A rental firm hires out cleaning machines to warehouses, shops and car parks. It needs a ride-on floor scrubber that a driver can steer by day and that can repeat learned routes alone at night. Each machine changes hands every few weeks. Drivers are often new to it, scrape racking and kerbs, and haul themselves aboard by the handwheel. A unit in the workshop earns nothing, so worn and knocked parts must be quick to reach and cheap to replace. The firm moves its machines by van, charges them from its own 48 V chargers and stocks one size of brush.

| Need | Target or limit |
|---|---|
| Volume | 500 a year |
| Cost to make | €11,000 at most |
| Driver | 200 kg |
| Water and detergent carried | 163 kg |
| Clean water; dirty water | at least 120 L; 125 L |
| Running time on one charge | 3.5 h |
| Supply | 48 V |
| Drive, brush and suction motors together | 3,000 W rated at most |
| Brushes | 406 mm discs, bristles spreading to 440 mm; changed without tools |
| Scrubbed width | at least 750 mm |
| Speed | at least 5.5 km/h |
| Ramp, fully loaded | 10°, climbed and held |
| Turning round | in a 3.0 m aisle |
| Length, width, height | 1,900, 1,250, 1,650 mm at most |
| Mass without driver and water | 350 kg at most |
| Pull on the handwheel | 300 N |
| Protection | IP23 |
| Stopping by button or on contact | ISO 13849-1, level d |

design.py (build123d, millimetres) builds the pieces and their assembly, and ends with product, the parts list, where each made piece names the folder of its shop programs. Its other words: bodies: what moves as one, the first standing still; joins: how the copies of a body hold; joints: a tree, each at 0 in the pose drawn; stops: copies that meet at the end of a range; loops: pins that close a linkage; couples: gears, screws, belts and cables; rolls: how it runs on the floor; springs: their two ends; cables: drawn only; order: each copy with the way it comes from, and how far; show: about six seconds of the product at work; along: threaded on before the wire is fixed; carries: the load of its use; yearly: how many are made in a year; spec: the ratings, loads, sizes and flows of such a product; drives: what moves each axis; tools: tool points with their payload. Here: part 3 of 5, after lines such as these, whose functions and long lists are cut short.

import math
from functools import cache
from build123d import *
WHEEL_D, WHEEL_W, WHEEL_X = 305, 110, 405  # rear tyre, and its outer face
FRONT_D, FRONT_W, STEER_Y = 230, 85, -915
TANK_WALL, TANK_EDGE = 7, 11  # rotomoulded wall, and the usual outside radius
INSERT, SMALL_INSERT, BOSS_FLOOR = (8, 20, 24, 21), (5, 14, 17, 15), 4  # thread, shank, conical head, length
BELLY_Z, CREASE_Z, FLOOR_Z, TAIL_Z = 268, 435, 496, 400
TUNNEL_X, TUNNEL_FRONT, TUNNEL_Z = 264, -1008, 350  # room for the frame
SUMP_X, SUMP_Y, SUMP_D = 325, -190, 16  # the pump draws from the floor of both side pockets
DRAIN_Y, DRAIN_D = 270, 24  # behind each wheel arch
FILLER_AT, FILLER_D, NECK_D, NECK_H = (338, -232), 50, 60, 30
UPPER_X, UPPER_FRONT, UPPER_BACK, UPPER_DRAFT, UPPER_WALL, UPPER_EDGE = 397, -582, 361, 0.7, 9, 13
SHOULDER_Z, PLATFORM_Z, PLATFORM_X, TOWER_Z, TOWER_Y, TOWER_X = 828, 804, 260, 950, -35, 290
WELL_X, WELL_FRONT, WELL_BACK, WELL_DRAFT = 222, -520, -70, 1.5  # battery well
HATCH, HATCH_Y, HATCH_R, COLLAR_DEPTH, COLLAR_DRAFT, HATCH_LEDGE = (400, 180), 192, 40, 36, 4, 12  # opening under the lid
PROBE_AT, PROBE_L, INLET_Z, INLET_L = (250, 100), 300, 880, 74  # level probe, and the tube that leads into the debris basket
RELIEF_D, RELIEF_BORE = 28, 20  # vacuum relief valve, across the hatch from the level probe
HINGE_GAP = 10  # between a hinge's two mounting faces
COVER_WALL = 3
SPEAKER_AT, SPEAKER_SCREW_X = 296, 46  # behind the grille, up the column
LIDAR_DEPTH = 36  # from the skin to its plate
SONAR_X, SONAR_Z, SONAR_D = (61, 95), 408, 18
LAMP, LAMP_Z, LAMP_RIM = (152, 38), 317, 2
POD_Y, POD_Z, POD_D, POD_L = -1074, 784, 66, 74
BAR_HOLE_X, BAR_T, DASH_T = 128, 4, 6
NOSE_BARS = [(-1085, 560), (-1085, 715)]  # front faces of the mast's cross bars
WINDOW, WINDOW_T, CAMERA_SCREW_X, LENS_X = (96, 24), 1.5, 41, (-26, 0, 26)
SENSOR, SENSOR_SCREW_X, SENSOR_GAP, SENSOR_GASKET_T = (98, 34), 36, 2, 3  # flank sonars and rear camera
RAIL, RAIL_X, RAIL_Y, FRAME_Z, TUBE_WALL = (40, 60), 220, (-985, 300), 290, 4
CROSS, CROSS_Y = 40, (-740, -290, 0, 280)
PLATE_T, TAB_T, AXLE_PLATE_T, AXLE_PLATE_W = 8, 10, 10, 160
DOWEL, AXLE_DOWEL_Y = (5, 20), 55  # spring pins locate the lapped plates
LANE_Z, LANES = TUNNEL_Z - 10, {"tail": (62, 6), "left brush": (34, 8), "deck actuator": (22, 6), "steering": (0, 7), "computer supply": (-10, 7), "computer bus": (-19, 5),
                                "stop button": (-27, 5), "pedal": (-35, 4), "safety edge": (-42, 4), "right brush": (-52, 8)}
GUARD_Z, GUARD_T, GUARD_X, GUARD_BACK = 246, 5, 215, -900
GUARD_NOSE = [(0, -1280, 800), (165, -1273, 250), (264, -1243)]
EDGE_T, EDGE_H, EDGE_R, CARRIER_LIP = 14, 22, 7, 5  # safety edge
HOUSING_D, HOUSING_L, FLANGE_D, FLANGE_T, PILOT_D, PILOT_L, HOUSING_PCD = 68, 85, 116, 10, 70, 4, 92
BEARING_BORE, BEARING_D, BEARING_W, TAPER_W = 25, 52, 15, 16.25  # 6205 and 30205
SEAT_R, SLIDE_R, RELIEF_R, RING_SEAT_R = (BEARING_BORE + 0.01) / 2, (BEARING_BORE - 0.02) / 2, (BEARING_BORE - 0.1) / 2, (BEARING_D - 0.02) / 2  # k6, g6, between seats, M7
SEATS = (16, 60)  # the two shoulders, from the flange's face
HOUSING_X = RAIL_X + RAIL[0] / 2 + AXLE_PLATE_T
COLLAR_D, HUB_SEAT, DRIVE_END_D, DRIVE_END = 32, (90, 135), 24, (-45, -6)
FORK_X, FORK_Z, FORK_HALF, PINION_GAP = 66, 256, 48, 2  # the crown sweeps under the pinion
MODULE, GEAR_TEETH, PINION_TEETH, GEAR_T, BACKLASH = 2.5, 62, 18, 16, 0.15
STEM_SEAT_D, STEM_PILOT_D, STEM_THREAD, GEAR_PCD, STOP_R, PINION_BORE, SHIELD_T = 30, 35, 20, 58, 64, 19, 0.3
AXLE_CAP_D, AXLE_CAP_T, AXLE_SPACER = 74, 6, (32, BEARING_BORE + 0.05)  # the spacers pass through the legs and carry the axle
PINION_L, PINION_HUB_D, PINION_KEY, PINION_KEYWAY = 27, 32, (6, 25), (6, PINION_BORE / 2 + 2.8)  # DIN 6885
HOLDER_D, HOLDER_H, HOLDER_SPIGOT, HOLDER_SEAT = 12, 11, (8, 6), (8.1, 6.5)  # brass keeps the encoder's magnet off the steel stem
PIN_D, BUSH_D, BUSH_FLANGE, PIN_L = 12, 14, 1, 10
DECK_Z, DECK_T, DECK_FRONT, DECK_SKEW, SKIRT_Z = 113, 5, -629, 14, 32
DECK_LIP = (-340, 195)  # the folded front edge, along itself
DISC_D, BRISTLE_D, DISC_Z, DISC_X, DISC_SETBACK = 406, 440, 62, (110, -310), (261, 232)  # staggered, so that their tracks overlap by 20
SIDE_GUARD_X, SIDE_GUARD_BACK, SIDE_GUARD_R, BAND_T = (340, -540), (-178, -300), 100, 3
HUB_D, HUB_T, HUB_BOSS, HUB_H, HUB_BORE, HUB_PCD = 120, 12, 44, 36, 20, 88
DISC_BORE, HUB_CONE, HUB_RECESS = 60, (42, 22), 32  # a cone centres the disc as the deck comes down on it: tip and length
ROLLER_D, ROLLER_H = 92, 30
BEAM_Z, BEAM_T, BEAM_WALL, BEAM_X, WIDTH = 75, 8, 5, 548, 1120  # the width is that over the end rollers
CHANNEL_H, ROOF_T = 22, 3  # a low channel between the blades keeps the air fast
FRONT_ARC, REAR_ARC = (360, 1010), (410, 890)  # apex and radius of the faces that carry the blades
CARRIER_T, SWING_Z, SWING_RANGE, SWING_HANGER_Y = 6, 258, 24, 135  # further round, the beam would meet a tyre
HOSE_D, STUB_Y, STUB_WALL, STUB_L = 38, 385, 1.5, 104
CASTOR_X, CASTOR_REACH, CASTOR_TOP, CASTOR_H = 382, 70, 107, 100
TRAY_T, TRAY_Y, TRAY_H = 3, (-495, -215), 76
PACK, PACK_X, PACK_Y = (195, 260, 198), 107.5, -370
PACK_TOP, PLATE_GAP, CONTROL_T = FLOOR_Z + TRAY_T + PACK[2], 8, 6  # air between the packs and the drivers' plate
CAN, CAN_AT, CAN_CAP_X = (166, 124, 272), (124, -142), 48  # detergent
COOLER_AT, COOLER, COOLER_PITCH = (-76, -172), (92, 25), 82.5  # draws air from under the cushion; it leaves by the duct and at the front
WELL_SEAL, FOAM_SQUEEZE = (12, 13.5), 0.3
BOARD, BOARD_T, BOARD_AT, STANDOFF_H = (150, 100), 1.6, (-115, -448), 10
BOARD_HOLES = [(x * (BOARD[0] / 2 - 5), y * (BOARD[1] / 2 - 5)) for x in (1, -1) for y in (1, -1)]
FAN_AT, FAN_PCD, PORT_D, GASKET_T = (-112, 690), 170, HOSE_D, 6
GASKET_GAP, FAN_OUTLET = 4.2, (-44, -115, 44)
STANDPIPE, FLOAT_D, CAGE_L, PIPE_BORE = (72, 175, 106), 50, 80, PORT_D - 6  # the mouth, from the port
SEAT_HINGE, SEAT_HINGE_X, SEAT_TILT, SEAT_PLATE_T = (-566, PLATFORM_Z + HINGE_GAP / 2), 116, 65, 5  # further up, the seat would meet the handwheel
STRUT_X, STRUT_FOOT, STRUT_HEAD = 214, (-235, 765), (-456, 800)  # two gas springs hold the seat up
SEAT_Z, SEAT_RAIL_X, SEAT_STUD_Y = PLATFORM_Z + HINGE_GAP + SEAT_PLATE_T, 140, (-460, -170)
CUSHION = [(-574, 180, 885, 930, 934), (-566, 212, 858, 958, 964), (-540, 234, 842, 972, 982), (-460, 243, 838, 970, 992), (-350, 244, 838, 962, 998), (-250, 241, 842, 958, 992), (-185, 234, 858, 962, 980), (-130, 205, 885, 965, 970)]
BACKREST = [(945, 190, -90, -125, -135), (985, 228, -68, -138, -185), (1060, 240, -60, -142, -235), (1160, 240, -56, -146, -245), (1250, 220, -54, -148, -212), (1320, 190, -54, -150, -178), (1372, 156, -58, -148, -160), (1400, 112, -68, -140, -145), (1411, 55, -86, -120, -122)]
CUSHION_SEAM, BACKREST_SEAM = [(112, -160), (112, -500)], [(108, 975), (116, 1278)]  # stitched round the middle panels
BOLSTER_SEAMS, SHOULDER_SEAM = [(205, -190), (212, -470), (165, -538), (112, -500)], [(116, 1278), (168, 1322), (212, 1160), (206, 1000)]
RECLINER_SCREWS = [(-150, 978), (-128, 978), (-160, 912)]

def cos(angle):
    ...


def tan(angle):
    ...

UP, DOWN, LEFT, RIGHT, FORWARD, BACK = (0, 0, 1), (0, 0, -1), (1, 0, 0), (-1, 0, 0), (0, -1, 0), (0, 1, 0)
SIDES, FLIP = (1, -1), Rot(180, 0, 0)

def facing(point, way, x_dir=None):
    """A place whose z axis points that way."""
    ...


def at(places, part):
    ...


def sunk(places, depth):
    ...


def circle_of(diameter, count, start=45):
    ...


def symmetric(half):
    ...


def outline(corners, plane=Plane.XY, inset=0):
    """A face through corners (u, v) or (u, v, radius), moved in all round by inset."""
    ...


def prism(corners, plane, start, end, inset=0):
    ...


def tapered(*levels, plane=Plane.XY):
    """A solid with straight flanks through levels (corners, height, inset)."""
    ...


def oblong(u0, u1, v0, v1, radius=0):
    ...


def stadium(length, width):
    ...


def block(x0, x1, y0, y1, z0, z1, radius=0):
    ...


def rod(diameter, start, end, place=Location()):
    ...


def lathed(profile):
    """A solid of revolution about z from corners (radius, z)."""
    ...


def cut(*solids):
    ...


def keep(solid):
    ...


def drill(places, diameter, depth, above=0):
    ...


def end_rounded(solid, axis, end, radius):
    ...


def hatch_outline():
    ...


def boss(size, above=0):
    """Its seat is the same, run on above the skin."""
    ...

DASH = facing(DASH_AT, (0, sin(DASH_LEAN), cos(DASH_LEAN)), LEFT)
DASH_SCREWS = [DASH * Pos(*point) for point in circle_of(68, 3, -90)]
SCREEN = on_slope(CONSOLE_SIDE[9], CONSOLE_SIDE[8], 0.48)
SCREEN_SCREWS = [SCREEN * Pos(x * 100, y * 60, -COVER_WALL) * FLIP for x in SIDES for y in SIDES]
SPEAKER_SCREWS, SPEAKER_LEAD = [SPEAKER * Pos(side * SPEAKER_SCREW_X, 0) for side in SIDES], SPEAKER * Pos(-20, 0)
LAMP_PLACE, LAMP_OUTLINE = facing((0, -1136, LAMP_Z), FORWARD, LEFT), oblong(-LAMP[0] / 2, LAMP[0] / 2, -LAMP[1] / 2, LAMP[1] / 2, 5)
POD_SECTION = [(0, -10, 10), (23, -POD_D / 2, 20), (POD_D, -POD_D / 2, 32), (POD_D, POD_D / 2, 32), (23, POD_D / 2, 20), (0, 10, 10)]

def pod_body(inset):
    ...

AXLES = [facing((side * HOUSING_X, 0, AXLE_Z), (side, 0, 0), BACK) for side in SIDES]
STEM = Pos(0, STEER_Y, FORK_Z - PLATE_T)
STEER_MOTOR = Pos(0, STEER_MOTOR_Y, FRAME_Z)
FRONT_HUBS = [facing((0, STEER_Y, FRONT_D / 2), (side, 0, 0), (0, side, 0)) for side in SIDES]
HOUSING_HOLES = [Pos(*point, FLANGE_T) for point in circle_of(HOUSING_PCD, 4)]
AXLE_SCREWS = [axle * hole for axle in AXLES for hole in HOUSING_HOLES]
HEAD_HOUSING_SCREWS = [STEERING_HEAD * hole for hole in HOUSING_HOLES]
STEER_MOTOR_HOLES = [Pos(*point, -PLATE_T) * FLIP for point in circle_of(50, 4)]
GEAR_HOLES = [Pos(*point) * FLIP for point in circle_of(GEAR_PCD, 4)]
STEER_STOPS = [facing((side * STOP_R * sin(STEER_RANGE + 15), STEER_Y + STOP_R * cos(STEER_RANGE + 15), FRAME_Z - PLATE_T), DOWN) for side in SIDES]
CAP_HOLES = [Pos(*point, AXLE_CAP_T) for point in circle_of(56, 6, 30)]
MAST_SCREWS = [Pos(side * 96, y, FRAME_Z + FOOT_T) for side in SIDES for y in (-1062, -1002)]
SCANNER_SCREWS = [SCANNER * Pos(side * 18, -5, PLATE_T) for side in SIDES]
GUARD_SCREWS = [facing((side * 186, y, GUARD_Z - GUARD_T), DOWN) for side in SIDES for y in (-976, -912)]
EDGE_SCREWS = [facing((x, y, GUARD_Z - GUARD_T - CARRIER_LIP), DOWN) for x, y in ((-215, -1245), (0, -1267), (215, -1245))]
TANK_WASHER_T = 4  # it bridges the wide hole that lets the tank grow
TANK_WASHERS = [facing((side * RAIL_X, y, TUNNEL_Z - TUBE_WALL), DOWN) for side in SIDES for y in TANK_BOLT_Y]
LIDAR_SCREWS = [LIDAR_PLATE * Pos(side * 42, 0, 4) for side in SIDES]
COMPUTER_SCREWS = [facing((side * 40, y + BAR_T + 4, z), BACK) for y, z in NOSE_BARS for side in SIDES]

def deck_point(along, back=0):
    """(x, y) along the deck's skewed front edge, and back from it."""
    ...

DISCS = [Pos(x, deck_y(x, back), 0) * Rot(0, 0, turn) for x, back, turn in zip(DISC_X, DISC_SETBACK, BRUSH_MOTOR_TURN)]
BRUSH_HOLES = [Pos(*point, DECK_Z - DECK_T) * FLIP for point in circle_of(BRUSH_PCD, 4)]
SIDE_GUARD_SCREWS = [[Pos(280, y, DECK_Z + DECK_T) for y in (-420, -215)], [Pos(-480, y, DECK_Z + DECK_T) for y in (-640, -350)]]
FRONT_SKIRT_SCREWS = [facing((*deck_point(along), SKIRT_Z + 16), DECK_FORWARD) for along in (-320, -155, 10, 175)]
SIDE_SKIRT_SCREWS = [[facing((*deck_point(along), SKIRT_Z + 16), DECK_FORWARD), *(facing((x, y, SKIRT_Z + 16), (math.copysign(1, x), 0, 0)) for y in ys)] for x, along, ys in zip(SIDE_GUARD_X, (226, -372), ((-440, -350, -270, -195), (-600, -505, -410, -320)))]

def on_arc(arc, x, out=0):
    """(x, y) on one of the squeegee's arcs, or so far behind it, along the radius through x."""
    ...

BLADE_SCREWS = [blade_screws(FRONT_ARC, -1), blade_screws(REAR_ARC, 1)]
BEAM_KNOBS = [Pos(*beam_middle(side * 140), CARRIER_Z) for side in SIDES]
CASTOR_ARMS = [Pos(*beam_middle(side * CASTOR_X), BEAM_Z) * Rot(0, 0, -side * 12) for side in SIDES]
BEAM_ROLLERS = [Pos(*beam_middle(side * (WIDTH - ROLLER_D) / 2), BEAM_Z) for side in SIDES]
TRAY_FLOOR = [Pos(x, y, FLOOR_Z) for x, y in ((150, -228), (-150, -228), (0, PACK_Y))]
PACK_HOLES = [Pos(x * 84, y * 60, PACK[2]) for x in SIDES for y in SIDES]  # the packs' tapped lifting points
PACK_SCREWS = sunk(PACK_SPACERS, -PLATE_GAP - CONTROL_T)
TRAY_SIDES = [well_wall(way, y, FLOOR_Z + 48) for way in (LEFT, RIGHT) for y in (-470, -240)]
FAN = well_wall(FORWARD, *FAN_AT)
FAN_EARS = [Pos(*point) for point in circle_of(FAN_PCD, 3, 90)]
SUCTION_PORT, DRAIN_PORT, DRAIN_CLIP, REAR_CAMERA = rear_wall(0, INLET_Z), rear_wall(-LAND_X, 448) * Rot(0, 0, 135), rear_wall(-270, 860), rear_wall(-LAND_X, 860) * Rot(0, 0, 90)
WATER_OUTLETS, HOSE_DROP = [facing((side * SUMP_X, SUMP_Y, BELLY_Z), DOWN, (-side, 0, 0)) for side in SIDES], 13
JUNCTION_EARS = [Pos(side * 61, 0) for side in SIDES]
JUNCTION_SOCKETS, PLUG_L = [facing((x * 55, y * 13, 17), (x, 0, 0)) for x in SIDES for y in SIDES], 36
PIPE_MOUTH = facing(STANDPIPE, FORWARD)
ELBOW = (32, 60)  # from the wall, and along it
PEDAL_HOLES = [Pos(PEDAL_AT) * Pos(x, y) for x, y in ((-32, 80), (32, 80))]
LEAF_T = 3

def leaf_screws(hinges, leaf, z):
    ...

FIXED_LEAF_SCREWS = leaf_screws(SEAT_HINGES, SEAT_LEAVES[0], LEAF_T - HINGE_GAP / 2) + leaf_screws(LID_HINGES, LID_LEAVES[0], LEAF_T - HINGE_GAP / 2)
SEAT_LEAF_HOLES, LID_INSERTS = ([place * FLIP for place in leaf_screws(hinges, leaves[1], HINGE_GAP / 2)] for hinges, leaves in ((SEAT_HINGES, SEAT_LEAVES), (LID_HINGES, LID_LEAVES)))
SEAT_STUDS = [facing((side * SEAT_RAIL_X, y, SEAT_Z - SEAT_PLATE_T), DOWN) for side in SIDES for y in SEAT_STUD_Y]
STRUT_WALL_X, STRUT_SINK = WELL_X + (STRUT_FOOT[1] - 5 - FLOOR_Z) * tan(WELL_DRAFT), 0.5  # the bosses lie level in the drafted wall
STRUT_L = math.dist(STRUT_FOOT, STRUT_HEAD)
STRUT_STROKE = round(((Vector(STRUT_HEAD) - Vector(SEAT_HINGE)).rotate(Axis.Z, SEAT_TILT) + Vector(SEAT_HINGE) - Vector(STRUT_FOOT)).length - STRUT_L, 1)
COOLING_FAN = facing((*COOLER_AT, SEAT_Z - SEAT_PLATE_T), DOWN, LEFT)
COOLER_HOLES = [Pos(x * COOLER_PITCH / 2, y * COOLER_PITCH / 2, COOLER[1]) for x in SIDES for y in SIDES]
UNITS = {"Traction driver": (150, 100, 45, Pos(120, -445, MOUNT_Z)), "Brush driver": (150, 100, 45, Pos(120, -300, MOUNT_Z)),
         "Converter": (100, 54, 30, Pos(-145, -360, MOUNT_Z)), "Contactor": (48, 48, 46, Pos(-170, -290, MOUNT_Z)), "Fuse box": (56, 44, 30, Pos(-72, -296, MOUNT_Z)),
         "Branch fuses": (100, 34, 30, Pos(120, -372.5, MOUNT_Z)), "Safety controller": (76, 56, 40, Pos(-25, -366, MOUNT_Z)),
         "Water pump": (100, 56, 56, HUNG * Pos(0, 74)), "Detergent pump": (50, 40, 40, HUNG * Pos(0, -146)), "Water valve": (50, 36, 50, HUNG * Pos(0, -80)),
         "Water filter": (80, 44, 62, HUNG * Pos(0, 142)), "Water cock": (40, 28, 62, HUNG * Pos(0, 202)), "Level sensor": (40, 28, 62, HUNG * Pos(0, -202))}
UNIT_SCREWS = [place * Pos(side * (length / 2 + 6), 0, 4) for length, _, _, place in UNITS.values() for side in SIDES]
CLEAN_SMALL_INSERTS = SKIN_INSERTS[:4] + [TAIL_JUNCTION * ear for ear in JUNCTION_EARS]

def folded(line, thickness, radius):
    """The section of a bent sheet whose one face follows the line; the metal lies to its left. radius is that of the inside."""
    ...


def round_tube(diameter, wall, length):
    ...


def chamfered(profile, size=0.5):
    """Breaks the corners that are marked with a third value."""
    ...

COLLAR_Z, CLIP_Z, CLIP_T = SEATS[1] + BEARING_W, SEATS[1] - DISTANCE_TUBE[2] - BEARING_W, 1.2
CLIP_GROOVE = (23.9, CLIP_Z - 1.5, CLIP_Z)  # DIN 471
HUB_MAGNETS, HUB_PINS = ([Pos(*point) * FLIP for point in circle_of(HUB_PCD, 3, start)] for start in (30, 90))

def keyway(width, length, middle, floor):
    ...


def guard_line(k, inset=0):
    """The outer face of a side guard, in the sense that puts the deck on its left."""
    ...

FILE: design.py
def beam_plate(z, thickness, overhang, tapped_holes=()):
    with BuildPart() as plate:
        with BuildSketch(Plane.XY.offset(z)):
            with BuildLine():
                front, rear = [ThreePointArc(*[on_arc(arc, x, out) for x in (-BEAM_X, 0, BEAM_X)]) for arc, out in ((FRONT_ARC, -overhang), (REAR_ARC, overhang))]
                Line(front @ 0, rear @ 0)
                Line(front @ 1, rear @ 1)
            make_face()
        extrude(amount=thickness, dir=UP)
        cut(rod(HOSE_D + 0.3, 0, BEAM_Z, Pos(0, STUB_Y)), *(rod(8, -CARRIER_T - BEAM_T, 0, hole) for hole in tapped_holes))
    return plate.part


def make_beam_top():
    return beam_plate(BEAM_Z - BEAM_T, BEAM_T, 5, BEAM_KNOBS + CASTOR_ARMS + BEAM_ROLLERS)


def make_channel_roof():
    return beam_plate(CHANNEL_H, ROOF_T, -1)


def make_suction_stub():
    return round_tube(HOSE_D, STUB_WALL, STUB_L)


def make_castor_arm():
    rise = CASTOR_TOP - BEAM_Z
    with BuildPart() as arm:
        add(prism(folded([(-16, 0), (30, 0), (40, rise), (CASTOR_REACH + 16, rise)], BEAM_WALL, 6.5), Plane.YZ, -18, 18))
        drill([Location(), Pos(0, CASTOR_REACH, rise)], 9, 0, BEAM_WALL)
    return arm.part


def make_controller_board():
    with BuildPart() as board:
        with BuildSketch():
            Rectangle(*BOARD)
            with Locations(*BOARD_HOLES):
                Circle(1.6, mode=Mode.SUBTRACT)
        extrude(amount=BOARD_T)
    return board.part


# Bought parts, to their catalogue sizes

BARB = 0.15  # knurls and ribs stand so far into the wall of their hole


def hexagon(across, z0, z1):
    return prism(circle_of(across / cos(30), 6, 0), Plane.XY, z0, z1)


def made_of(*solids, less=()):
    with BuildPart() as part:
        add(list(solids))
        if less:
            cut(*less)
    return part.part


def ring(bore, diameter, z0, z1):
    return lathed(oblong(bore / 2, diameter / 2, z0, z1))


def threads(places, diameter, depth, male=False):
    pitch = {3: 0.5, 4: 0.7, 5: 0.8, 6: 1, 8: 1.25, 10: 1.5, 16: 2, 20: 1.5, 22: 1.5, NECK_D: 4}[diameter]
    return [{"male": male, "d": diameter, "pitch": pitch, "from": list(place.position), "to": list((place * Pos(0, 0, -depth)).position)} for place in places]


def holes(places, diameter, depth):
    return [rod(diameter, -depth, 0, place) for place in places]


# head diameter, head height, key
SCREW_HEADS = {"ISO4762": {3: (5.5, 3, 2.5), 4: (7, 4, 3), 5: (8.5, 5, 4), 6: (10, 6, 5), 8: (13, 8, 6), 10: (16, 10, 8)},
               "ISO7380": {3: (5.7, 1.65, 2), 4: (7.6, 2.2, 2.5), 5: (9.5, 2.75, 3), 6: (10.5, 3.3, 4), 8: (14, 4.4, 5), 10: (17.5, 5.5, 6)},
               "TAPPING": {4.8: (9.1, 4, 3.5)}}


@cache
def make_screw(kind, diameter, length):
    head, high, key = SCREW_HEADS[kind][diameter]
    crown = {"ISO4762": (head / 2, high, 0.1 * diameter), "ISO7380": (head / 2, high * 0.2), "TAPPING": (head / 2, high, high * 0.5)}[kind]
    dome = [(head * 0.36, high * 0.72), (head * 0.22 + 0.3, high)] if kind == "ISO7380" else []
    tip = (0.5, -length), (diameter / 2, 0.8 * diameter - length)
    if kind != "TAPPING":
        tip = (diameter * 0.42, -length), (diameter / 2, 0.08 * diameter - length)
    return made_of(lathed([(0, -length), *tip, (diameter / 2, 0), (head / 2, 0), crown, *dome, (0, high)]), less=[hexagon(key, high * 0.45, high + 1)])


def make_shoulder_screw(diameter, length, thread, thread_length):
    """ISO 7379; the origin is under the head."""
    head, high = {10: (16, 7), 12: (18, 8), 20: (30, 14)}[diameter]
    return made_of(rod(head, 0, high), rod(diameter - 0.04, -length, 0), rod(thread, -length - thread_length, -length), less=[hexagon(diameter / 2, high / 3, high)])


def make_lock_nut(diameter):
    across, high, collar = {4: (7, 3.2, 5), 8: (13, 6.8, 9.2), 10: (16, 8.4, 11.5)}[diameter]
    return made_of(hexagon(across, 0, high), rod(across * 0.92, high, collar), less=[rod(diameter, 0, collar)])


def make_weld_nut():
    return made_of(hexagon(14, 0, 6.5), less=[rod(8, 0, 6.5)])


def make_washer(bore, diameter, thickness):
    return made_of(ring(bore, diameter, 0, thickness))


def ribs(diameter, *heights):
    return [lathed([(diameter / 2 - 0.5, z - 1.2), (diameter / 2, z - 1.2), (diameter / 2 + BARB, z - 0.6), (diameter / 2 + BARB, z), (diameter / 2 - 0.5, z)]) for z in heights]


def make_insert(thread, diameter, length, bottom=1.5):
    return made_of(rod(diameter, -length, 0), *ribs(diameter, -1.5, -4), less=[rod(thread, bottom - length, 0)])


def make_tank_insert(size):
    """Boss and brass insert are drawn as one."""
    thread, *_, length = size
    return made_of(boss(size), less=[rod(thread, BOSS_FLOOR - length, 0)])


def make_spring_pin():
    diameter, length = DOWEL
    return made_of(lathed(chamfered([(diameter / 2 - 1, 0), (diameter / 2, 0, 1), (diameter / 2, -length, 1), (diameter / 2 - 1, -length)])), less=[block(0, diameter, -0.3, 0.3, -length, 0)])


def make_bush(bore, diameter, length, flange, flange_t):
    return made_of(ring(bore + 0.06, diameter, 0, length), ring(bore + 0.06, flange, -flange_t, 0))


def make_key(width, height, length):
    """DIN 6885 A: it lies along z on the keyway's floor, x = 0."""
    return made_of(keyway(width, length, 0, 0) & block(0, height, -width, width, -length, length))


# Taper roller bearing 30205
TAPER_BORE = 25  # bore
TAPER_OD = 52  # outside diameter
TAPER_T = 16.25  # width in all, back to back
TAPER_B = 15  # width of the inner ring
TAPER_CW = 13  # width of the outer ring
TAPER_RI = 1  # inner ring: corner radius at the back, smallest
TAPER_RO = 1  # outer ring: corner radius at the back, smallest
TAPER_ROLLER = 6.3  # roller diameter, middle
TAPER_N = 16  # rollers
TAPER_ANGLE = 13.856  # outer raceway from the axis
TAPER_LEAN = 11.921  # roller axis from the shaft's axis
TAPER_APEX = -82.886  # height where the cones meet
TAPER_S = 93.196  # from there to the roller's middle


def make_taper_outer_ring():
    slope = math.tan(math.radians(TAPER_ANGLE))
    with BuildPart() as ring:
        Cylinder(TAPER_OD / 2, TAPER_CW, align=(Align.CENTER, Align.CENTER, Align.MIN))
        fillet(ring.edges().filter_by(GeomType.CIRCLE).sort_by(Axis.Z)[0], TAPER_RO)
        Cone(0.04 - TAPER_APEX * slope, 0.04 + (TAPER_CW - TAPER_APEX) * slope, TAPER_CW, align=(Align.CENTER, Align.CENTER, Align.MIN), mode=Mode.SUBTRACT)
    return ring.part


def make_taper_inner_ring():
    half = math.radians(TAPER_ANGLE - TAPER_LEAN)  # the roller's own taper
    slope = math.tan(math.radians(TAPER_LEAN) - half)
    long = 0.68 * TAPER_B
    low, high = TAPER_T - 0.87 * TAPER_B, TAPER_T - 0.19 * TAPER_B  # the raceway lies between two ribs
    r_low, r_high = (low - TAPER_APEX) * slope + 0.05, (high - TAPER_APEX) * slope + 0.05
    cage = (TAPER_BORE + TAPER_OD) / 4 + 0.2 * TAPER_ROLLER
    flare = 0.41 * TAPER_B * math.tan(math.radians(TAPER_LEAN))
    with BuildPart() as ring:
        with Locations((0, 0, (low + high) / 2)):
            Cone(cage - flare, cage + flare, 0.82 * TAPER_B)
            Cone(cage - flare - 0.12 * TAPER_ROLLER, cage + flare - 0.12 * TAPER_ROLLER, 0.82 * TAPER_B, mode=Mode.SUBTRACT)
        with Locations(*[Rot(0, 0, 360 * k / TAPER_N) * Pos(0, 0, TAPER_APEX) * Rot(0, TAPER_LEAN, 0) * Pos(0, 0, TAPER_S) for k in range(TAPER_N)]):
            Cone((TAPER_S - long / 2) * math.tan(half), (TAPER_S + long / 2) * math.tan(half), long)
        with BuildSketch(Plane.XZ):
            Polygon((TAPER_BORE / 2, TAPER_T - TAPER_B), (r_low + 0.12 * TAPER_ROLLER, TAPER_T - TAPER_B), (r_low + 0.12 * TAPER_ROLLER, low), (r_low, low), (r_high, high),
                    (r_high + 0.35 * TAPER_ROLLER, high), (r_high + 0.35 * TAPER_ROLLER, TAPER_T), (TAPER_BORE / 2, TAPER_T), align=None)
        revolve(axis=Axis.Z)
        fillet(ring.edges().filter_by(GeomType.CIRCLE).group_by(Axis.Z)[-1].sort_by(SortBy.RADIUS)[0], TAPER_RI)
    return ring.part


ENCODER_H = 20 + HOLDER_H


def make_steering_encoder():
    return made_of(rod(BEARING_D - 0.1, -7, 0), *ribs(BEARING_D, -2, -4.5), rod(60, 0, ENCODER_H), less=[rod(46, -7, 5 + HOLDER_H)])


def make_bearing_shield():
    return made_of(ring(BEARING_BORE + 0.05, 51, -SHIELD_T, 0), ring(50.4, 51, 0, TAPER_T - TAPER_CW - 0.1))


def make_drive_motor():
    """Planetary gear, motor, brake and encoder, along -z from the mounting face."""
    body = lathed([(0, 4), (PILOT_D / 2, 4), (PILOT_D / 2, 0), (54, 0), (54, -22), (50, -24), (50, -78), (48, -80), (48, -172, 3), (40, -172), (40, -208, 3), (29, -208), (29, -224, 3), (0, -224)])
    return made_of(body, block(-16, 16, 30, 66, -150, -100), less=[rod(40.2, -44, 4), *holes([hole * Pos(0, 0, -FLANGE_T) for hole in HOUSING_HOLES], 8, 16)])


def make_drive_output():
    return made_of(ring(DRIVE_END_D, 40, -43.9, 3.9), less=[block(0, DRIVE_END_D / 2 + 3.3, -4, 4, -44, 4)])


def make_steering_motor():
    body = lathed([(0, -4), (18, -4), (18, 0), (31, 0), (31, 72), (29, 73), (29, 150, 3), (24, 150), (24, 178, 3), (0, 178)])
    return made_of(body, less=[rod(24.2, -4, 14), *holes([hole * Pos(0, 0, -PLATE_T) for hole in STEER_MOTOR_HOLES], 5, 12)])


PINION_Z = FORK_Z + PINION_GAP - FRAME_Z
PINION_KEY_AT = (PINION_BORE / 2 - 3.5, 0, PINION_Z + PINION_L / 2 + 0.5)


def make_steering_motor_shaft():
    return made_of(rod(24, PINION_Z + PINION_L, 13.9), rod(PINION_BORE, PINION_Z + 0.5, 0), less=[keyway(*PINION_KEY, PINION_KEY_AT[2], PINION_KEY_AT[0]), rod(6, PINION_Z, PINION_Z + 16.5)])


def make_brush_motor():
    along = facing((0, 0, DECK_Z + 47), LEFT)
    return made_of(end_rounded(rod(110, DECK_Z, DECK_Z + 70), Axis.Z, -1, 12), rod(50, DECK_Z - DECK_T, DECK_Z), rod(44, 30, 75, along), along * lathed([(0, 72), (45, 72, 4), (45, 205), (41, 205), (41, 235, 8), (0, 235)]),
                   less=[rod(25.2, DECK_Z - DECK_T, DECK_Z + 30), *holes(sunk(BRUSH_HOLES, DECK_T), 8, 16)])


def make_brush_shaft():
    return made_of(rod(25, DISC_Z + HUB_H, DECK_Z + 29.9), rod(HUB_BORE, DISC_Z + 0.5, DECK_Z), less=[keyway(6, 28, DISC_Z + 18, HUB_BORE / 2 - 3.5), rod(8, DISC_Z, DISC_Z + 22)])


DISC_SOCKETS = [Pos(0, 0, DISC_Z) * pin * FLIP for pin in HUB_PINS]


def make_disc_ring():
    """The hub turns slowly until its pins drop into the countersunk sockets."""
    return made_of(ring(DISC_BORE, HUB_D, DISC_Z - 3, DISC_Z), less=at(DISC_SOCKETS, lathed([(0, 0), (6.8, 0), (4.3, -2.5), (4.3, -3), (0, -3)])))


def make_brush_disc():
    """A gutter under the nozzle leads the water to eight holes."""
    section = [(DISC_BORE / 2, DISC_Z - 3), (HUB_D / 2, DISC_Z - 3), (HUB_D / 2, DISC_Z), (68, DISC_Z), (72, DISC_Z - 10), (96, DISC_Z - 10), (96, DISC_Z), (DISC_D / 2, DISC_Z, 4), (DISC_D / 2, 40), (BRISTLE_D / 2, 0), (112, 0), (118, 40), (DISC_BORE / 2, 40)]
    return made_of(lathed(section), less=[*holes(DISC_SOCKETS, 8.6, 14), *holes([Pos(*point, DISC_Z) for point in circle_of(168, 8, 0)], 22, 30)])


def make_actuator_housing():
    eye = facing((0, 0, 0), BACK)
    return made_of(rod(26, -11.5, 11.5, eye), block(-13, 13, -11.5, 11.5, 0, 26), block(-62, 20, -22, 22, 24, 54, 6), rod(36, 50, 185), rod(42, 50, 140, Pos(-40, 0)), less=[rod(PIN_D + 0.1, -12, 12, eye), rod(20.1, 44, 185)])


def make_actuator_rod():
    return made_of(rod(20, -145, 0), less=[rod(10, -20, 0)])


def make_rear_tyre():
    """z runs outward along the axle, from the tyre's outer face."""
    r, rim = WHEEL_D / 2, 134
    slots = [Rot(0, 0, 12 * k + 6 * row + 3) * Pos(r, 0, -WHEEL_W / 2 + way * 30) * Rot(way * 22, 0, 0) * block(-4, 4, -3, 3, -19, 19) for k in range(30) for row, way in enumerate(SIDES)]
    return made_of(lathed([(rim, 0), (r, 0, 9), (r, -WHEEL_W, 9), (rim, -WHEEL_W)]), less=slots)


HUB_FACE = HOUSING_X + HUB_SEAT[1] - WHEEL_X


def make_rear_rim():
    back = HOUSING_X + HUB_SEAT[0] - WHEEL_X
    section = [(BEARING_BORE / 2, back), (BEARING_BORE / 2, HUB_FACE), (30, HUB_FACE), (30, -3), (38, -3, 3), (60, -12, 40), (116, -14, 12), (127, 0, 2), (134, 0), (134, -WHEEL_W), (126, -WHEEL_W), (122, -26, 6), (42, -24, 6), (30, back)]
    petals = [Rot(0, 0, 72 * k) * prism([(44, -6, 4), (80, -34, 50), (116, -22, 5), (116, 30, 5), (76, 18, 50), (44, 12, 4)], Plane.XY, -17, 0) for k in range(5)]
    return made_of(lathed(section), less=[block(0, BEARING_BORE / 2 + 3.3, -4, 4, back, HUB_FACE), *petals])


def make_hub_cap():
    return made_of(lathed([(0, 2.5), (20, 1.5), (33, -1, 1), (33, -3), (30, -3), (30, -12), (27, -12), (27, -1.5), (0, 0)]), *ribs(60, -6))


def make_front_tyre():
    return made_of(lathed([(98, -FRONT_W / 2), (FRONT_D / 2, -FRONT_W / 2, 8), (FRONT_D / 2, FRONT_W / 2, 8), (98, FRONT_W / 2)]))


def make_front_rim():
    shoulder = (SEATS[1] - SEATS[0]) / 2
    half = [(23, shoulder), (RING_SEAT_R, shoulder), (RING_SEAT_R, 40), (34, 40, 2), (40, 10, 8), (88, 8, 8), (94, 38), (98, 38)]
    return made_of(lathed([*half, *((r, -z, *rest) for r, z, *rest in reversed(half))]))


def make_roller():
    top = ROLLER_H - 0.2
    spokes = [Rot(0, 0, 60 * k) * block(9, 37, -1.2, 1.2, top - 4, top - 0.6) for k in range(6)]
    return made_of(lathed([(5.1, 0.2), (10, 0.2), (10, 2), (ROLLER_D / 2, 2, 4), (ROLLER_D / 2, top, 4), (36, top), (35, top - 3), (11, top - 3), (10, top), (5.1, top)]), *spokes)


def make_star_knob():
    lobes = [rod(15, 12, 26, Pos(*point)) for point in circle_of(32, 5)]
    return made_of(rod(18, 0, 14), rod(28, 12, 26), *lobes, rod(8, -16, 0))


CASTOR_WHEEL = facing((0, 0, 25 - CASTOR_H), LEFT)


def make_castor_fork():
    return made_of(rod(22, -42, 0), block(-14, 14, -12, 12, -86, -40, 3), less=[block(-10, 10, -13, 13, -87, -47), rod(8, -18, 0)]).fuse(rod(8, -12, 12, CASTOR_WHEEL))


def make_castor_wheel():
    return made_of(CASTOR_WHEEL * lathed([(4.05, -9.8), (25, -9.8, 5), (25, 9.8, 5), (4.05, 9.8)]))


def make_front_skirt():
    line = [deck_point(along, DECK_T) for along in DECK_LIP]
    return made_of(prism(folded(line, 5, 0), Plane.XY, 2, SKIRT_Z + 26), less=holes(FRONT_SKIRT_SCREWS, 5, 12))


def make_side_skirt(k):
    return made_of(prism(folded(guard_line(k, BAND_T), 5, SIDE_GUARD_R - BAND_T - 5), Plane.XY, 2, SKIRT_Z + 26), less=holes(SIDE_SKIRT_SCREWS[k], 5, 12))


def make_safety_edge():
    front = symmetric([*GUARD_NOSE, (GUARD_NOSE[-1][0], -1100)])
    low = GUARD_Z - GUARD_T
    with BuildPart() as edge:
        add(prism(front, Plane.XY, GUARD_Z + 1 - EDGE_H, GUARD_Z + 1, -EDGE_T))
        fillet([rim for face in edge.faces().filter_by(Plane.XY) for rim in face.edges()], EDGE_R)
        keep(block(-GUARD_NOSE[-1][0], GUARD_NOSE[-1][0], -1400, -1228, 0, 300))
        cut(prism(front, Plane.XY, low, 300, -0.3), prism(front, Plane.XY, 200, low - CARRIER_LIP, -0.3), prism(front, Plane.XY, 200, 300, 24))
        drill(EDGE_SCREWS, 5.5, CARRIER_LIP)
    return edge.part


def padded(rows, section):
    return Solid.make_loft([Wire([Edge.make_spline(section(*row), periodic=True, parameters=list(range(15)))]) for row in rows])


def make_seat():
    def across(half, rear, middle, bolster):
        side = [(0.55 * half, rear), (0.93 * half, rear + 0.12 * (bolster - rear)), (half, rear + 0.55 * (bolster - rear)), (0.93 * half, rear + 0.93 * (bolster - rear)), (0.74 * half, middle + 0.85 * (bolster - middle)), (0.46 * half, middle + 0.08 * (bolster - middle))]
        return [(0, rear), *side, (0, middle), *((-x, v) for x, v in reversed(side))]

    cushion = padded(CUSHION, lambda y, *row: [(x, y, z) for x, z in across(*row)])
    backrest = padded(BACKREST, lambda z, *row: [(x, y, z) for x, y in across(*row)])
    def seams(panel, bolster, plane, start, end):
        lines = [symmetric(panel), *([(side * x, v) for x, v in bolster] for side in SIDES)]
        return made_of(*(prism(folded(line, 5, 8), plane, start, end) for line in lines))

    with BuildPart() as seat:
        add(cushion - (seams(CUSHION_SEAM, BOLSTER_SEAMS, Plane.XY, 935, 1010) - cushion.translate((0, 0, -4))))
        add(backrest - (seams(BACKREST_SEAM, SHOULDER_SEAM, Plane.XZ, 125, 260) - backrest.translate((0, 4, 0))))
        cut(block(-300, 300, -700, 0, 800, SEAT_Z + 30))
    return seat.part

def make_seat_frame():
    """Slide rails with their studs and release lever, and the brackets of the backrest."""
    top, parts = SEAT_Z + 30, []
    for side in SIDES:
        x = side * SEAT_RAIL_X
        parts += [block(x - 16, x + 16, -505, -110, SEAT_Z, SEAT_Z + 13), block(x - 12, x + 12, -515, -125, SEAT_Z + 13, top),
                  prism([(-235, top - 6), (-130, top - 6, 10), (-92, 1002, 10), (-200, 1002, 10), (-186, 905, 20)], Plane.YZ, *sorted((side * 245, side * 249)))]
        parts += [facing((side * 249, y, z), (side, 0, 0)) * made_of(end_rounded(rod(14, 0, 4), Axis.Z, -1, 2), less=[hexagon(5, 1.5, 4)]) for y, z in RECLINER_SCREWS]
    parts += [block(-247, 247, -225, -145, top - 6, top), *(rod(8, 0, SEAT_PLATE_T + 12, stud * Pos(0, 0, -SEAT_PLATE_T)) for stud in SEAT_STUDS)]
    parts += [block(-130, -72, -512, -502, top - 14, top - 5), block(-82, -72, -592, -502, top - 14, top - 5), block(-82, -72, -592, -583, top - 14, top + 26), block(-108, -46, -596, -579, top + 22, top + 36, 5)]
    return made_of(*parts)


HINGE_PIN = facing((0, 0, 0), LEFT)


def make_fixed_leaf(leaves):
    r, leaf = HINGE_GAP / 2, leaves[0]
    return made_of(block(-22, 22, 0, leaf[0], -r, LEAF_T - r), rod(2 * r, -22, 22, HINGE_PIN), less=[rod(5.1, -23, 23, HINGE_PIN), *holes(leaf_screws([Location()], leaf, LEAF_T - r), 5.5, LEAF_T)])


def make_moving_leaf(leaves, loose_pin):
    """Its two wings lie on each side of the fixed leaf, and a strip joins them behind it."""
    r, leaf = HINGE_GAP / 2, leaves[1]
    half = leaf[1] + 10
    wings = [part for side in SIDES for part in (block(side * 22.3, side * half, 0, leaf[0], r - LEAF_T, r), rod(2 * r - 1, side * 22.3, side * half, HINGE_PIN))]
    screws = holes(leaf_screws([Location()], leaf, r), 5.5, LEAF_T)
    if loose_pin:
        return made_of(*wings, block(-23, 23, leaf[0] - 12, leaf[0], r - LEAF_T, r), less=[rod(5, -half, half, HINGE_PIN), *screws])
    return made_of(*wings, rod(5, -23, 23, HINGE_PIN), less=screws)


def make_hinge_pin():
    return made_of(rod(9, 0, 2), make_pin(5, 96, 0.5).translate((0, 0, -96)), *ribs(5, -1, -3))


STRUT_PIN_L, STRUT_GLAND = 20, 96  # the cylinder's open end, from the rod's eye


def make_strut_rod():
    wall = STRUT_WALL_X - TRAY_T - STRUT_X
    piston = STRUT_GLAND + 8 + STRUT_STROKE
    return made_of(rod(18, wall - STRUT_PIN_L + 0.3, wall - 0.6, HINGE_PIN), rod(8, 6, piston), rod(14.8, piston, piston + 5), less=[rod(10.1, -20, 20, HINGE_PIN)])


def make_strut_cylinder():
    eye = Pos(0, 0, STRUT_L) * HINGE_PIN
    return made_of(rod(18, STRUT_GLAND, STRUT_L - 18), rod(9, STRUT_L - 19, STRUT_L - 7), rod(19, 0.3 - PIN_L / 2, PIN_L / 2 - 0.3, eye),
                   less=[rod(PIN_D + 0.1, -6, 6, eye), rod(8.1, STRUT_GLAND, STRUT_GLAND + 8), rod(15, STRUT_GLAND + 8, STRUT_L - 21)])


HANDWHEEL_Z = 104


def make_steering_unit():
    return made_of(rod(48, -42, 0), lathed([(0, 0), (40, 0), (40, 6, 2), (20, 6), (17, 22), (0, 22)]), less=[rod(16.1, -20, 22), *(rod(5.5, 0, 6, DASH.inverse() * screw) for screw in DASH_SCREWS)])


def make_steering_shaft():
    return made_of(rod(16, -19.9, 24), rod(24, 23, HANDWHEEL_Z - 26), rod(16, HANDWHEEL_Z - 26, HANDWHEEL_Z - 1), less=[block(6, 9, -9, 9, HANDWHEEL_Z - 26, HANDWHEEL_Z), rod(8, HANDWHEEL_Z - 19, HANDWHEEL_Z)])


def make_handwheel():
    rim = outline(symmetric([(140, -140), (156, 96, 60), (100, 140, 60)]), Plane.XY.offset(HANDWHEEL_Z)).outer_wire()
    path = Wire([edge for edge in rim.edges() if edge.center().Y > 20])
    grips = [facing((side * 143, -52, HANDWHEEL_Z + 6), (side * 0.07, 1, -0.04)) * lathed([(0, -8), (17, -8, 11), (22, 60, 100), (17, 154, 11), (0, 154)]) for side in SIDES]
    hoop = Solid.sweep(Face(Wire.make_circle(12, Plane(path @ 0, z_dir=path % 0))), path)
    return made_of(block(-62, 62, -58, 48, HANDWHEEL_Z - 26, HANDWHEEL_Z + 26, 13), block(-140, 140, -38, 2, HANDWHEEL_Z - 6, HANDWHEEL_Z + 16, 8), *grips, hoop,
                   less=[rod(16.05, 0, HANDWHEEL_Z) - block(6.02, 9, -9, 9, 0, HANDWHEEL_Z), rod(9, 0, 200), rod(18, HANDWHEEL_Z + 6, 200)])


def make_stop_button():
    return made_of(rod(22, -48, 0), lathed([(0, 0), (15, 0), (15, 8), (11, 8), (11, 14), (19, 16), (19, 25, 4), (0, 27)]))


def make_ring_nut():
    return made_of(ring(22, 29, 0, 6), less=[Rot(0, 0, 60 * k) * block(13.5, 15, -1.5, 1.5, 0, 6) for k in range(6)])


def make_grommet(hole, plate):
    r = hole / 2
    return made_of(lathed([(r - 2, 1.5), (r + 2.5, 1.5), (r + 2.5, 0), (r, 0), (r, -plate), (r + 1.5, -plate), (r, -plate - 2), (r - 2, -plate - 2)]))


def make_cable_cleat():
    return made_of(block(-66, 72, -10, 10, FRAME_Z + CROSS, TUNNEL_Z - 1), less=[rod(d, -10, 10, facing((x, 0, LANE_Z), BACK)) for x, d in LANES.values()])


def make_screen():
    return made_of(end_rounded(prism(oblong(-118, 118, -80, 80, 10), Plane.XY, 0, 14), Axis.Z, -1, 3), less=[block(-108.5, 108.5, -68, 68, 13.4, 14), *holes([SCREEN.inverse() * screw for screw in sunk(SCREEN_SCREWS, COVER_WALL)], 4, 8)])


def make_lidar():
    dome = lathed([(0, 20), (24, 20), (24, LIDAR_DEPTH + 3, 1), (21.5, LIDAR_DEPTH + 3), (21.5, LIDAR_DEPTH + 20, 16), (0, LIDAR_DEPTH + 20)])
    return made_of(block(-32, 32, -30, 30, 0, 28, 4), block(-49, 49, -8, 8, 0, 4), dome, less=[rod(4.5, 0, 4, Pos(side * 42, 0)) for side in SIDES])


def make_scanner():
    return made_of(lathed([(0, 0), (27, 0), (27, -18), (24, -20), (23, -35, 3), (0, -35)]), less=[rod(4, -9, 0, Pos(side * 18, -5)) for side in SIDES])


def make_depth_camera():
    return made_of(block(-46, 46, -10, 10, -COVER_WALL - 22, -COVER_WALL), *(rod(11, -COVER_WALL, -1, Pos(x, 0)) for x in LENS_X), less=[rod(3, -COVER_WALL - 7, 0, Pos(side * CAMERA_SCREW_X, 0)) for side in SIDES])


def make_sonar():
    return made_of(lathed([(0, -22), (SONAR_D / 2, -22), (SONAR_D / 2, 0), (11, 0), (11, 2, 1), (8, 2), (8, 1), (0, 1)]), *ribs(SONAR_D, -0.3, -1.7))


def make_skin_sensor(eyes, stem=0):
    """It stands on two bosses, which limit the gasket's squeeze."""
    feet = [Pos(side * SENSOR_SCREW_X, 0) for side in SIDES]
    return made_of(end_rounded(prism(stadium(*SENSOR), Plane.XY, SENSOR_GAP, 6.5), Axis.Z, -1, 1.5), rod(11.8, -stem, 3), *(rod(8.6, 0, 3, foot) for foot in feet),
                   less=[*(ring(13, 19, 4.5, 7).translate((x, 0, 0)) for x in eyes), *(rod(d, z, 7, foot) for foot in feet for d, z in ((5.4, 0), (10.2, 3.5)))])


def make_headlamp():
    return made_of(prism(LAMP_OUTLINE, Plane.XY, -2, -0.5), prism(LAMP_OUTLINE, Plane.XY, -18, -2, LAMP_RIM), prism(LAMP_OUTLINE, Plane.XY, -4.2, -3.4, LAMP_RIM - BARB))


def make_marker_lamp():
    lens = Pos(30, 0) * lathed([(0, -2), (27, -2), (27, -7), (23, -7), (23, -17, 2), (0, -17)])
    crush_ribs = [rod(1.2, 0, 2, Pos(POD_D / 2, 0) * Pos(*point)) for point in circle_of(POD_D - 2 * COVER_WALL - 1, 4, 0)]
    return made_of(prism(POD_SECTION, Plane.XY, -3, 0), pod_body(COVER_WALL) & block(-10, 80, -40, 40, 0, 7), *crush_ribs, lens)


def make_computer():
    (y, low), (_, high) = NOSE_BARS
    y += BAR_T
    fins = [block(x - 1.5, x + 1.5, y + 50, y + 62, low + 16, high - 16) for x in range(-48, 49, 12)]
    return made_of(block(-56, 56, y, y + 4, low - 12, high + 12), block(-56, 56, y, y + 50, low + 14, high - 14), *fins, less=holes(COMPUTER_SCREWS, 4.5, 4))


def make_unit(name):
    length, width, height, _ = UNITS[name]
    ears = block(-length / 2 - 12, length / 2 + 12, -10, 10, 0, 4)
    if name in ("Water cock", "Level sensor"):
        lever = [block(-6, 6, -8, 34, height - 5, height, 2)] if name == "Water cock" else []
        body = [rod(width - 4, 0, height - 3 * len(lever)), rod(18, -length / 2, length / 2, facing((0, 0, height / 2), LEFT)), rod(14, -width / 2 - 6, width / 2 + 6, facing((0, 0, height / 2), BACK)), *lever]
    elif name.startswith(("Water", "Detergent")):
        body = [rod(min(width, height) - 2, -length / 2, length / 2, facing((0, 0, height / 2 + 0.5), LEFT)), block(-length / 2, length / 2 - 10, -12, 12, 0, 18), rod(12, -width / 2 - 6, width / 2 + 6, facing((0, 0, height / 2), BACK))]
    elif name == "Safety controller":
        body = [block(-length / 2, length / 2, -width / 2, width / 2, 0, height - 8), *(block(3 - length / 2, length / 2 - 3, side * 15, side * 25, 0, height) for side in SIDES)]
    else:
        fins = [block(-length / 2 + 4, length / 2 - 4, y - 1.5, y + 1.5, height - 9, height) for y in range(-width // 2 + 8, width // 2 - 6, 10)]
        body = [block(-length / 2, length / 2, -width / 2, width / 2, 0, height - 8), *fins] if length >= 100 else [block(-length / 2, length / 2, -width / 2, width / 2, 0, height - 8), *(rod(9, 0, height, Pos(side * 12, 0)) for side in SIDES)]
    return made_of(ears, *body, less=[rod(4.5, 0, 4, Pos(side * (length / 2 + 6), 0)) for side in SIDES])


def make_tail_junction():
    """With its four plugs."""
    plugs = [rod(14, 0, PLUG_L, socket) for socket in JUNCTION_SOCKETS]
    return made_of(block(-55, 55, -22, 22, 0, 28, 2), block(-68, 68, -8, 8, 0, 4), *plugs, less=[rod(5.5, 0, 4, ear) for ear in JUNCTION_EARS])


def make_cooling_fan():
    """Frame and rotor are drawn as one."""
    side, depth = COOLER
    blades = [Rot(0, 0, 360 * k / 7) * Pos(30, 0, depth / 2) * Rot(40, 0, 0) * block(-13, 13, -11, 11, -0.6, 0.6) for k in range(7)]
    struts = [block(-side / 2, side / 2, -2, 2, depth - 3, depth), block(-2, 2, -side / 2, side / 2, depth - 3, depth)]
    frame = made_of(prism(oblong(-side / 2, side / 2, -side / 2, side / 2, 4), Plane.XY, 0, depth), less=[rod(side - 3.6, 0, depth), *holes(COOLER_HOLES, 4.3, depth)])
    return made_of(frame, rod(40, 1, depth), *struts, *blades)


def make_loudspeaker():
    ears = block(-SPEAKER_SCREW_X - 7, SPEAKER_SCREW_X + 7, -8, 8, 0, 4)
    return made_of(block(-38, 38, -33, 33, 0, 30, 4), ears, less=[lathed([(0, 22), (10, 22), (28, 30), (0, 30)]), *(rod(4.5, 0, 4, Pos(side * SPEAKER_SCREW_X, 0)) for side in SIDES)])


def make_battery():
    return made_of(prism(oblong(-PACK[0] / 2, PACK[0] / 2, -PACK[1] / 2, PACK[1] / 2, 8), Plane.XY, 0, PACK[2]), block(-20, 20, PACK[1] / 2, PACK[1] / 2 + 20, PACK[2] - 50, PACK[2] - 20), less=holes(PACK_HOLES, 8, 13))


def make_vacuum_motor():
    """Along z from the wall, on its gasket."""
    body = lathed([(PORT_D / 2, 1), (PORT_D / 2 + 6, 1), (PORT_D / 2 + 6, GASKET_GAP), (72, GASKET_GAP, 4), (72, 70, 6), (45, 76), (45, 128), (48, 128), (48, 146, 8), (0, 146), (0, 20), (PORT_D / 2, 20)])
    ears = [prism(oblong(50, FAN_PCD / 2 + 10, -10, 10, 6), Plane.XY, GASKET_GAP, 10.5).rotate(Axis.Z, 90 + 120 * k) for k in range(3)]
    outlet = facing(FAN_OUTLET, FORWARD)
    return made_of(body, *ears, *(rod(16, 0, 5, ear) for ear in FAN_EARS), rod(HOSE_D, -100, 0, outlet), less=[rod(PIPE_BORE, -80, 0, outlet), *(rod(9, 0, 11, ear) for ear in FAN_EARS)])


def elbow(run, rise, *further):
    """A flanged pipe that enters a wall at z = 0 for its thickness, runs along z, and turns toward +y."""
    path = Wire([Edge.make_line((0, 0, -UPPER_WALL), (0, 0, run - 24)), Edge.make_tangent_arc((0, 0, run - 24), UP, (0, 24, run)), Edge.make_line((0, 24, run), (0, rise, run)), *further])
    return Solid.sweep(Face(Wire.make_circle(PORT_D / 2, Plane.XY.offset(-UPPER_WALL)), [Wire.make_circle(PIPE_BORE / 2, Plane.XY.offset(-UPPER_WALL))]), path), ring(PORT_D - 1, 52, 0, 4)


def make_hose_elbow():
    return made_of(*elbow(*ELBOW))


def make_hose_cuff():
    return made_of(ring(HOSE_D, 47, -28, 0), ring(44, 47, 0, 12), ring(46, 49, -20, -8), block(23, 32, -10, 10, -20, -8))


def make_float_cage():
    """The standpipe turns over, so that the rising ball shuts its mouth. The mesh over the slots is left out."""
    _, rise, run = STANDPIPE
    slots = [PIPE_MOUTH * Rot(0, 0, 45 * k) * block(20, 45, -7, 7, 8, CAGE_L - 2) for k in range(8)]
    cage = PIPE_MOUTH * lathed([(PIPE_BORE / 2, 0), (PIPE_BORE / 2 + 1, -3), (32, -3), (32, CAGE_L), (0, CAGE_L), (0, CAGE_L - 3), (29, CAGE_L - 3), (29, 0)])
    return made_of(*elbow(run, rise, Edge.make_tangent_arc((0, rise, run), BACK, STANDPIPE)), cage - slots)


def make_float_ball():
    return made_of(PIPE_MOUTH * Pos(0, 0, CAGE_L - 3 - FLOAT_D / 2) * Solid.make_sphere(FLOAT_D / 2))


def make_hatch_seal():
    """Its skirt is pushed into the hatch's collar; the shut lid squeezes its bulb."""
    hatch, depth = hatch_outline(), 22
    bulb = prism(hatch, Plane.XY, 0, HINGE_GAP / (1 - FOAM_SQUEEZE), -UPPER_EDGE - 9) - prism(hatch, Plane.XY, HINGE_GAP - 1, 20, 3 - UPPER_EDGE)
    return made_of(bulb, tapered((hatch, -depth, depth * tan(COLLAR_DRAFT) - 0.5), (hatch, 0, -0.5)), less=[prism(hatch, Plane.XY, -depth, 20, 8)])


def make_well_seal():
    """Under the seat plate, which squeezes it on to the sides and the rear of the well's mouth."""
    lean = (PLATFORM_Z - FLOOR_Z) * tan(WELL_DRAFT) + UPPER_EDGE - 3
    line = [(-x, y) for x, y in symmetric([(WELL_X + lean, WELL_FRONT), (WELL_X + lean, WELL_BACK + lean)])]
    return made_of(prism(folded(line, WELL_SEAL[0], 20 + lean), Plane.XY, -WELL_SEAL[1], 0))


def make_debris_basket():
    """It hangs on the hatch's ledge. The inlet tube ends at its rear wall, and its shut front wall turns the stream down."""
    half, top = HATCH[1] / 2 - HATCH_LEDGE - 1, TOWER_Z - COLLAR_DEPTH
    plan = oblong(-100, 100, HATCH_Y - half, HATCH_Y + half, 12)
    slots = [block(x - 2, x + 2, HATCH_Y - half + 12, HATCH_Y + half - 12, top - 90, top - 70) for x in range(-84, 85, 12)]
    return made_of(prism(plan, Plane.XY, top - 80, top), prism(plan, Plane.XY, top, top + 2, -4), less=[prism(plan, Plane.XY, top - 78, top + 2, 2), rod(PORT_D + 4, 0, half + 1, facing((0, HATCH_Y, INLET_Z), BACK)), *slots])


def make_drain_plug():
    return made_of(block(-22, 22, -14, 26, 0, 4), rod(46, -45, 6, facing((0, 0, 26), BACK)), less=[rod(5.5, 0, 4, Pos(0, 17))]).translate((0, -17, 0))


def make_filler_neck():
    return made_of(lathed([(FILLER_D / 2 - 3, -TANK_WALL), (FILLER_D / 2, -TANK_WALL), (FILLER_D / 2, 0), (34, 0), (34, 8), (NECK_D / 2, 8), (NECK_D / 2, NECK_H), (FILLER_D / 2 - 3, NECK_H)]))


def make_filler_cap():
    flutes = [rod(9, 10, 36, Pos(*point)) for point in circle_of(92, 14)]
    return made_of(lathed([(NECK_D / 2, 10), (45, 10), (45, 42, 5), (30, 43), (29, 41.5), (27, 41.5), (26, 43), (0, 44), (0, NECK_H), (NECK_D / 2, NECK_H)]), less=flutes)


def make_nozzle():
    return made_of(lathed([(4, -8), (5.6, -8), (6, -7), (6, 0), (10, 0), (10, 4), (6.5, 4), (6.5, 12), (4, 12)]), *ribs(12, -1, -3))


def make_water_outlet():
    """Its mouth is flush with the tank's floor."""
    spout = facing((0, 0, HOSE_DROP), LEFT)
    return made_of(rod(SUMP_D, -TANK_WALL, HOSE_DROP + 7.5), rod(26, 0, 3), rod(14, 0, 20, spout), less=[rod(11, -TANK_WALL, HOSE_DROP + 5.5), rod(10, 0, 20, spout)])


def make_drain_boss():
    return made_of(rod(DRAIN_D, -TANK_WALL, 0), rod(36, 0, 3), rod(28, 3, 5), block(-13, 13, -2.5, 2.5, 4, 11))


def make_relief_valve():
    """Drawn shut. It draws its air from the gap under the lid."""
    return made_of(rod(RELIEF_D, -38, 0), rod(36, 0, 3), less=[rod(RELIEF_BORE, -5, 3)])


def make_detergent_can():
    return made_of(block(-CAN[0] / 2, CAN[0] / 2, -CAN[1] / 2, CAN[1] / 2, 0, CAN[2], 14), rod(42, CAN[2] - 2, CAN[2] + 20, Pos(CAN_CAP_X, 0)))


def make_key_switch():
    return made_of(rod(22, -62, 0), block(-16, 16, -14, 14, 0, 6, 2), rod(20, 0, 12), block(-2, 2, -9, 9, 10, 26))


PEDAL_PIN = facing((0, 50, 18), LEFT)


def make_pedal_base():
    cheeks = [block(side * 36.3, side * 44, 36, 64, 0, 30, 3) for side in SIDES]
    return made_of(block(-44, 44, -50, 92, 0, 5), *cheeks, rod(8, -40, 40, PEDAL_PIN), block(-16, 16, -46, 20, 0, 20, 3), less=[rod(9, 0, 5, Pos(x, 80)) for x in (-32, 32)])


def make_pedal():
    tread = Pos(0, 50, 18) * Rot(-40, 0, 0)
    return made_of(tread * block(-36, 36, -132, 0, -3, 9, 3), rod(22, -36, 36, PEDAL_PIN), *(tread * prism([(-128, 0), (-60, 0), (-92, -30)], Plane.YZ, x - 2, x + 2) for x in (-32, -18, 18, 32)), less=[rod(8.1, -40, 40, PEDAL_PIN)])


def make_standoff():
    return made_of(hexagon(5.5, 0, STANDOFF_H), rod(3, 1 - CONTROL_T, 0), less=[rod(3, STANDOFF_H - 6, STANDOFF_H)])


def make_buffer():
    return made_of(rod(22, 0, HINGE_GAP), rod(5, -9, 0))


def make_antenna():
    return made_of(prism(oblong(-33, 33, -7, 7, 2), Plane.XY, 0, 1.5))


def make_pin(diameter, length, chamfer):
    return made_of(lathed(chamfered([(0, 0), (diameter / 2, 0, 1), (diameter / 2, length, 1), (0, length)], chamfer)))


def make_grooved_pin():
    return made_of(make_pin(8, 24, 1.2), *(rod(1, 2, HUB_T - 1, Pos(*point)) for point in circle_of(7 + BARB, 3)))


def make_circlip():
    return made_of(ring(CLIP_GROOVE[0], 31, -CLIP_T, 0), less=[block(0, 20, -1.5, 1.5, -2, 1)])


def make_stem_nut():
    return made_of(ring(STEM_THREAD, 34, 0, 8), less=[Rot(0, 0, 90 * k) * block(15, 18, -2, 2, 0, 8) for k in range(4)])


# Screws: standard, diameter, length, places

PINION = STEER_MOTOR * Rot(0, 0, 90)
GEAR = STEM * Pos(0, 0, PLATE_T)
WHEELS = [axle * Pos(0, 0, WHEEL_X - HOUSING_X) for axle in AXLES]
AXLE_CAPS = sunk(FRONT_HUBS, -FORK_X)
HUBS = [disc * Pos(0, 0, DISC_Z) for disc in DISCS]
WHEEL_WASHERS, HUB_WASHERS, PINION_WASHER = sunk(AXLES, -HUB_SEAT[1]), [hub * FLIP for hub in HUBS], PINION * Pos(0, 0, PINION_Z) * FLIP
SCREWS = {
    "Axle screw, thread lock": ("ISO4762", 8, 35, AXLE_SCREWS),
    "Wheel screw, thread lock": ("ISO4762", 10, 25, sunk(WHEEL_WASHERS, -4)),
    "Head housing screw, thread lock": ("ISO4762", 8, 20, HEAD_HOUSING_SCREWS),
    "Steering motor screw, thread lock": ("ISO4762", 5, 16, [STEER_MOTOR * hole for hole in STEER_MOTOR_HOLES]),
    "Pinion screw, thread lock": ("ISO7380", 6, 16, sunk([PINION_WASHER], -2)),
    "Gear screw, thread lock": ("ISO4762", 8, 20, [STEM * hole for hole in GEAR_HOLES]),
    "Steering stop, thread lock": ("ISO4762", 8, 10, [*STEER_STOPS, GEAR * Pos(0, STOP_R, GEAR_T)]),
    "Front axle screw, thread lock": ("ISO7380", 10, 30, sunk(AXLE_CAPS, -AXLE_CAP_T - 4)),
    "Axle cap screw": ("ISO4762", 4, 12, [cap * hole for cap in AXLE_CAPS for hole in CAP_HOLES]),
    "Mast screw, thread lock": ("ISO4762", 8, 16, MAST_SCREWS),
    "Scanner screw": ("ISO4762", 4, 16, SCANNER_SCREWS),
    "Guard screw, thread lock": ("ISO4762", 8, 50, GUARD_SCREWS),
    "Edge screw": ("ISO7380", 5, 10, EDGE_SCREWS),
    "Tank screw": ("ISO4762", 8, 20, sunk(TANK_WASHERS, -TANK_WASHER_T)),
    "Unit screw": ("ISO4762", 4, 8, UNIT_SCREWS + COMPUTER_SCREWS + LIDAR_SCREWS),
    "Brush motor screw, thread lock": ("ISO4762", 8, 16, [disc * hole for disc in DISCS for hole in BRUSH_HOLES]),
    "Hub screw, thread lock": ("ISO4762", 8, 20, sunk(HUB_WASHERS, -3)),
    "Side guard screw, thread lock": ("ISO4762", 8, 20, SIDE_GUARD_SCREWS[0] + SIDE_GUARD_SCREWS[1]),
    "Skirt screw": ("ISO7380", 5, 10, FRONT_SKIRT_SCREWS + SIDE_SKIRT_SCREWS[0] + SIDE_SKIRT_SCREWS[1]),
    "Blade screw": ("ISO7380", 5, 12, BLADE_SCREWS[0] + BLADE_SCREWS[1]),
    "Tray screw": ("ISO4762", 8, 16, sunk(TRAY_FLOOR + TRAY_SIDES, -TRAY_T)),
    "Pack screw": ("ISO4762", 8, 25, PACK_SCREWS),
    "Fan screw": ("ISO4762", 8, 25, sunk([FAN * ear for ear in FAN_EARS], -10.5)),
    "Pedal screw": ("ISO4762", 8, 16, sunk(PEDAL_HOLES, -5)),
    "Hinge screw": ("ISO7380", 5, 12, FIXED_LEAF_SCREWS + sunk(LID_INSERTS, -LEAF_T) + sunk([DRAIN_CLIP, *CLEAN_SMALL_INSERTS[4:]], -4)),
    "Seat plate screw, thread lock": ("ISO7380", 5, 8, sunk(SEAT_LEAF_HOLES, -LEAF_T)),
    "Cooling fan screw, thread lock": ("ISO7380", 4, 30, [COOLING_FAN * hole for hole in COOLER_HOLES]),
    "Speaker screw": ("ISO7380", 4, 16, sunk(SPEAKER_SCREWS, -4)),
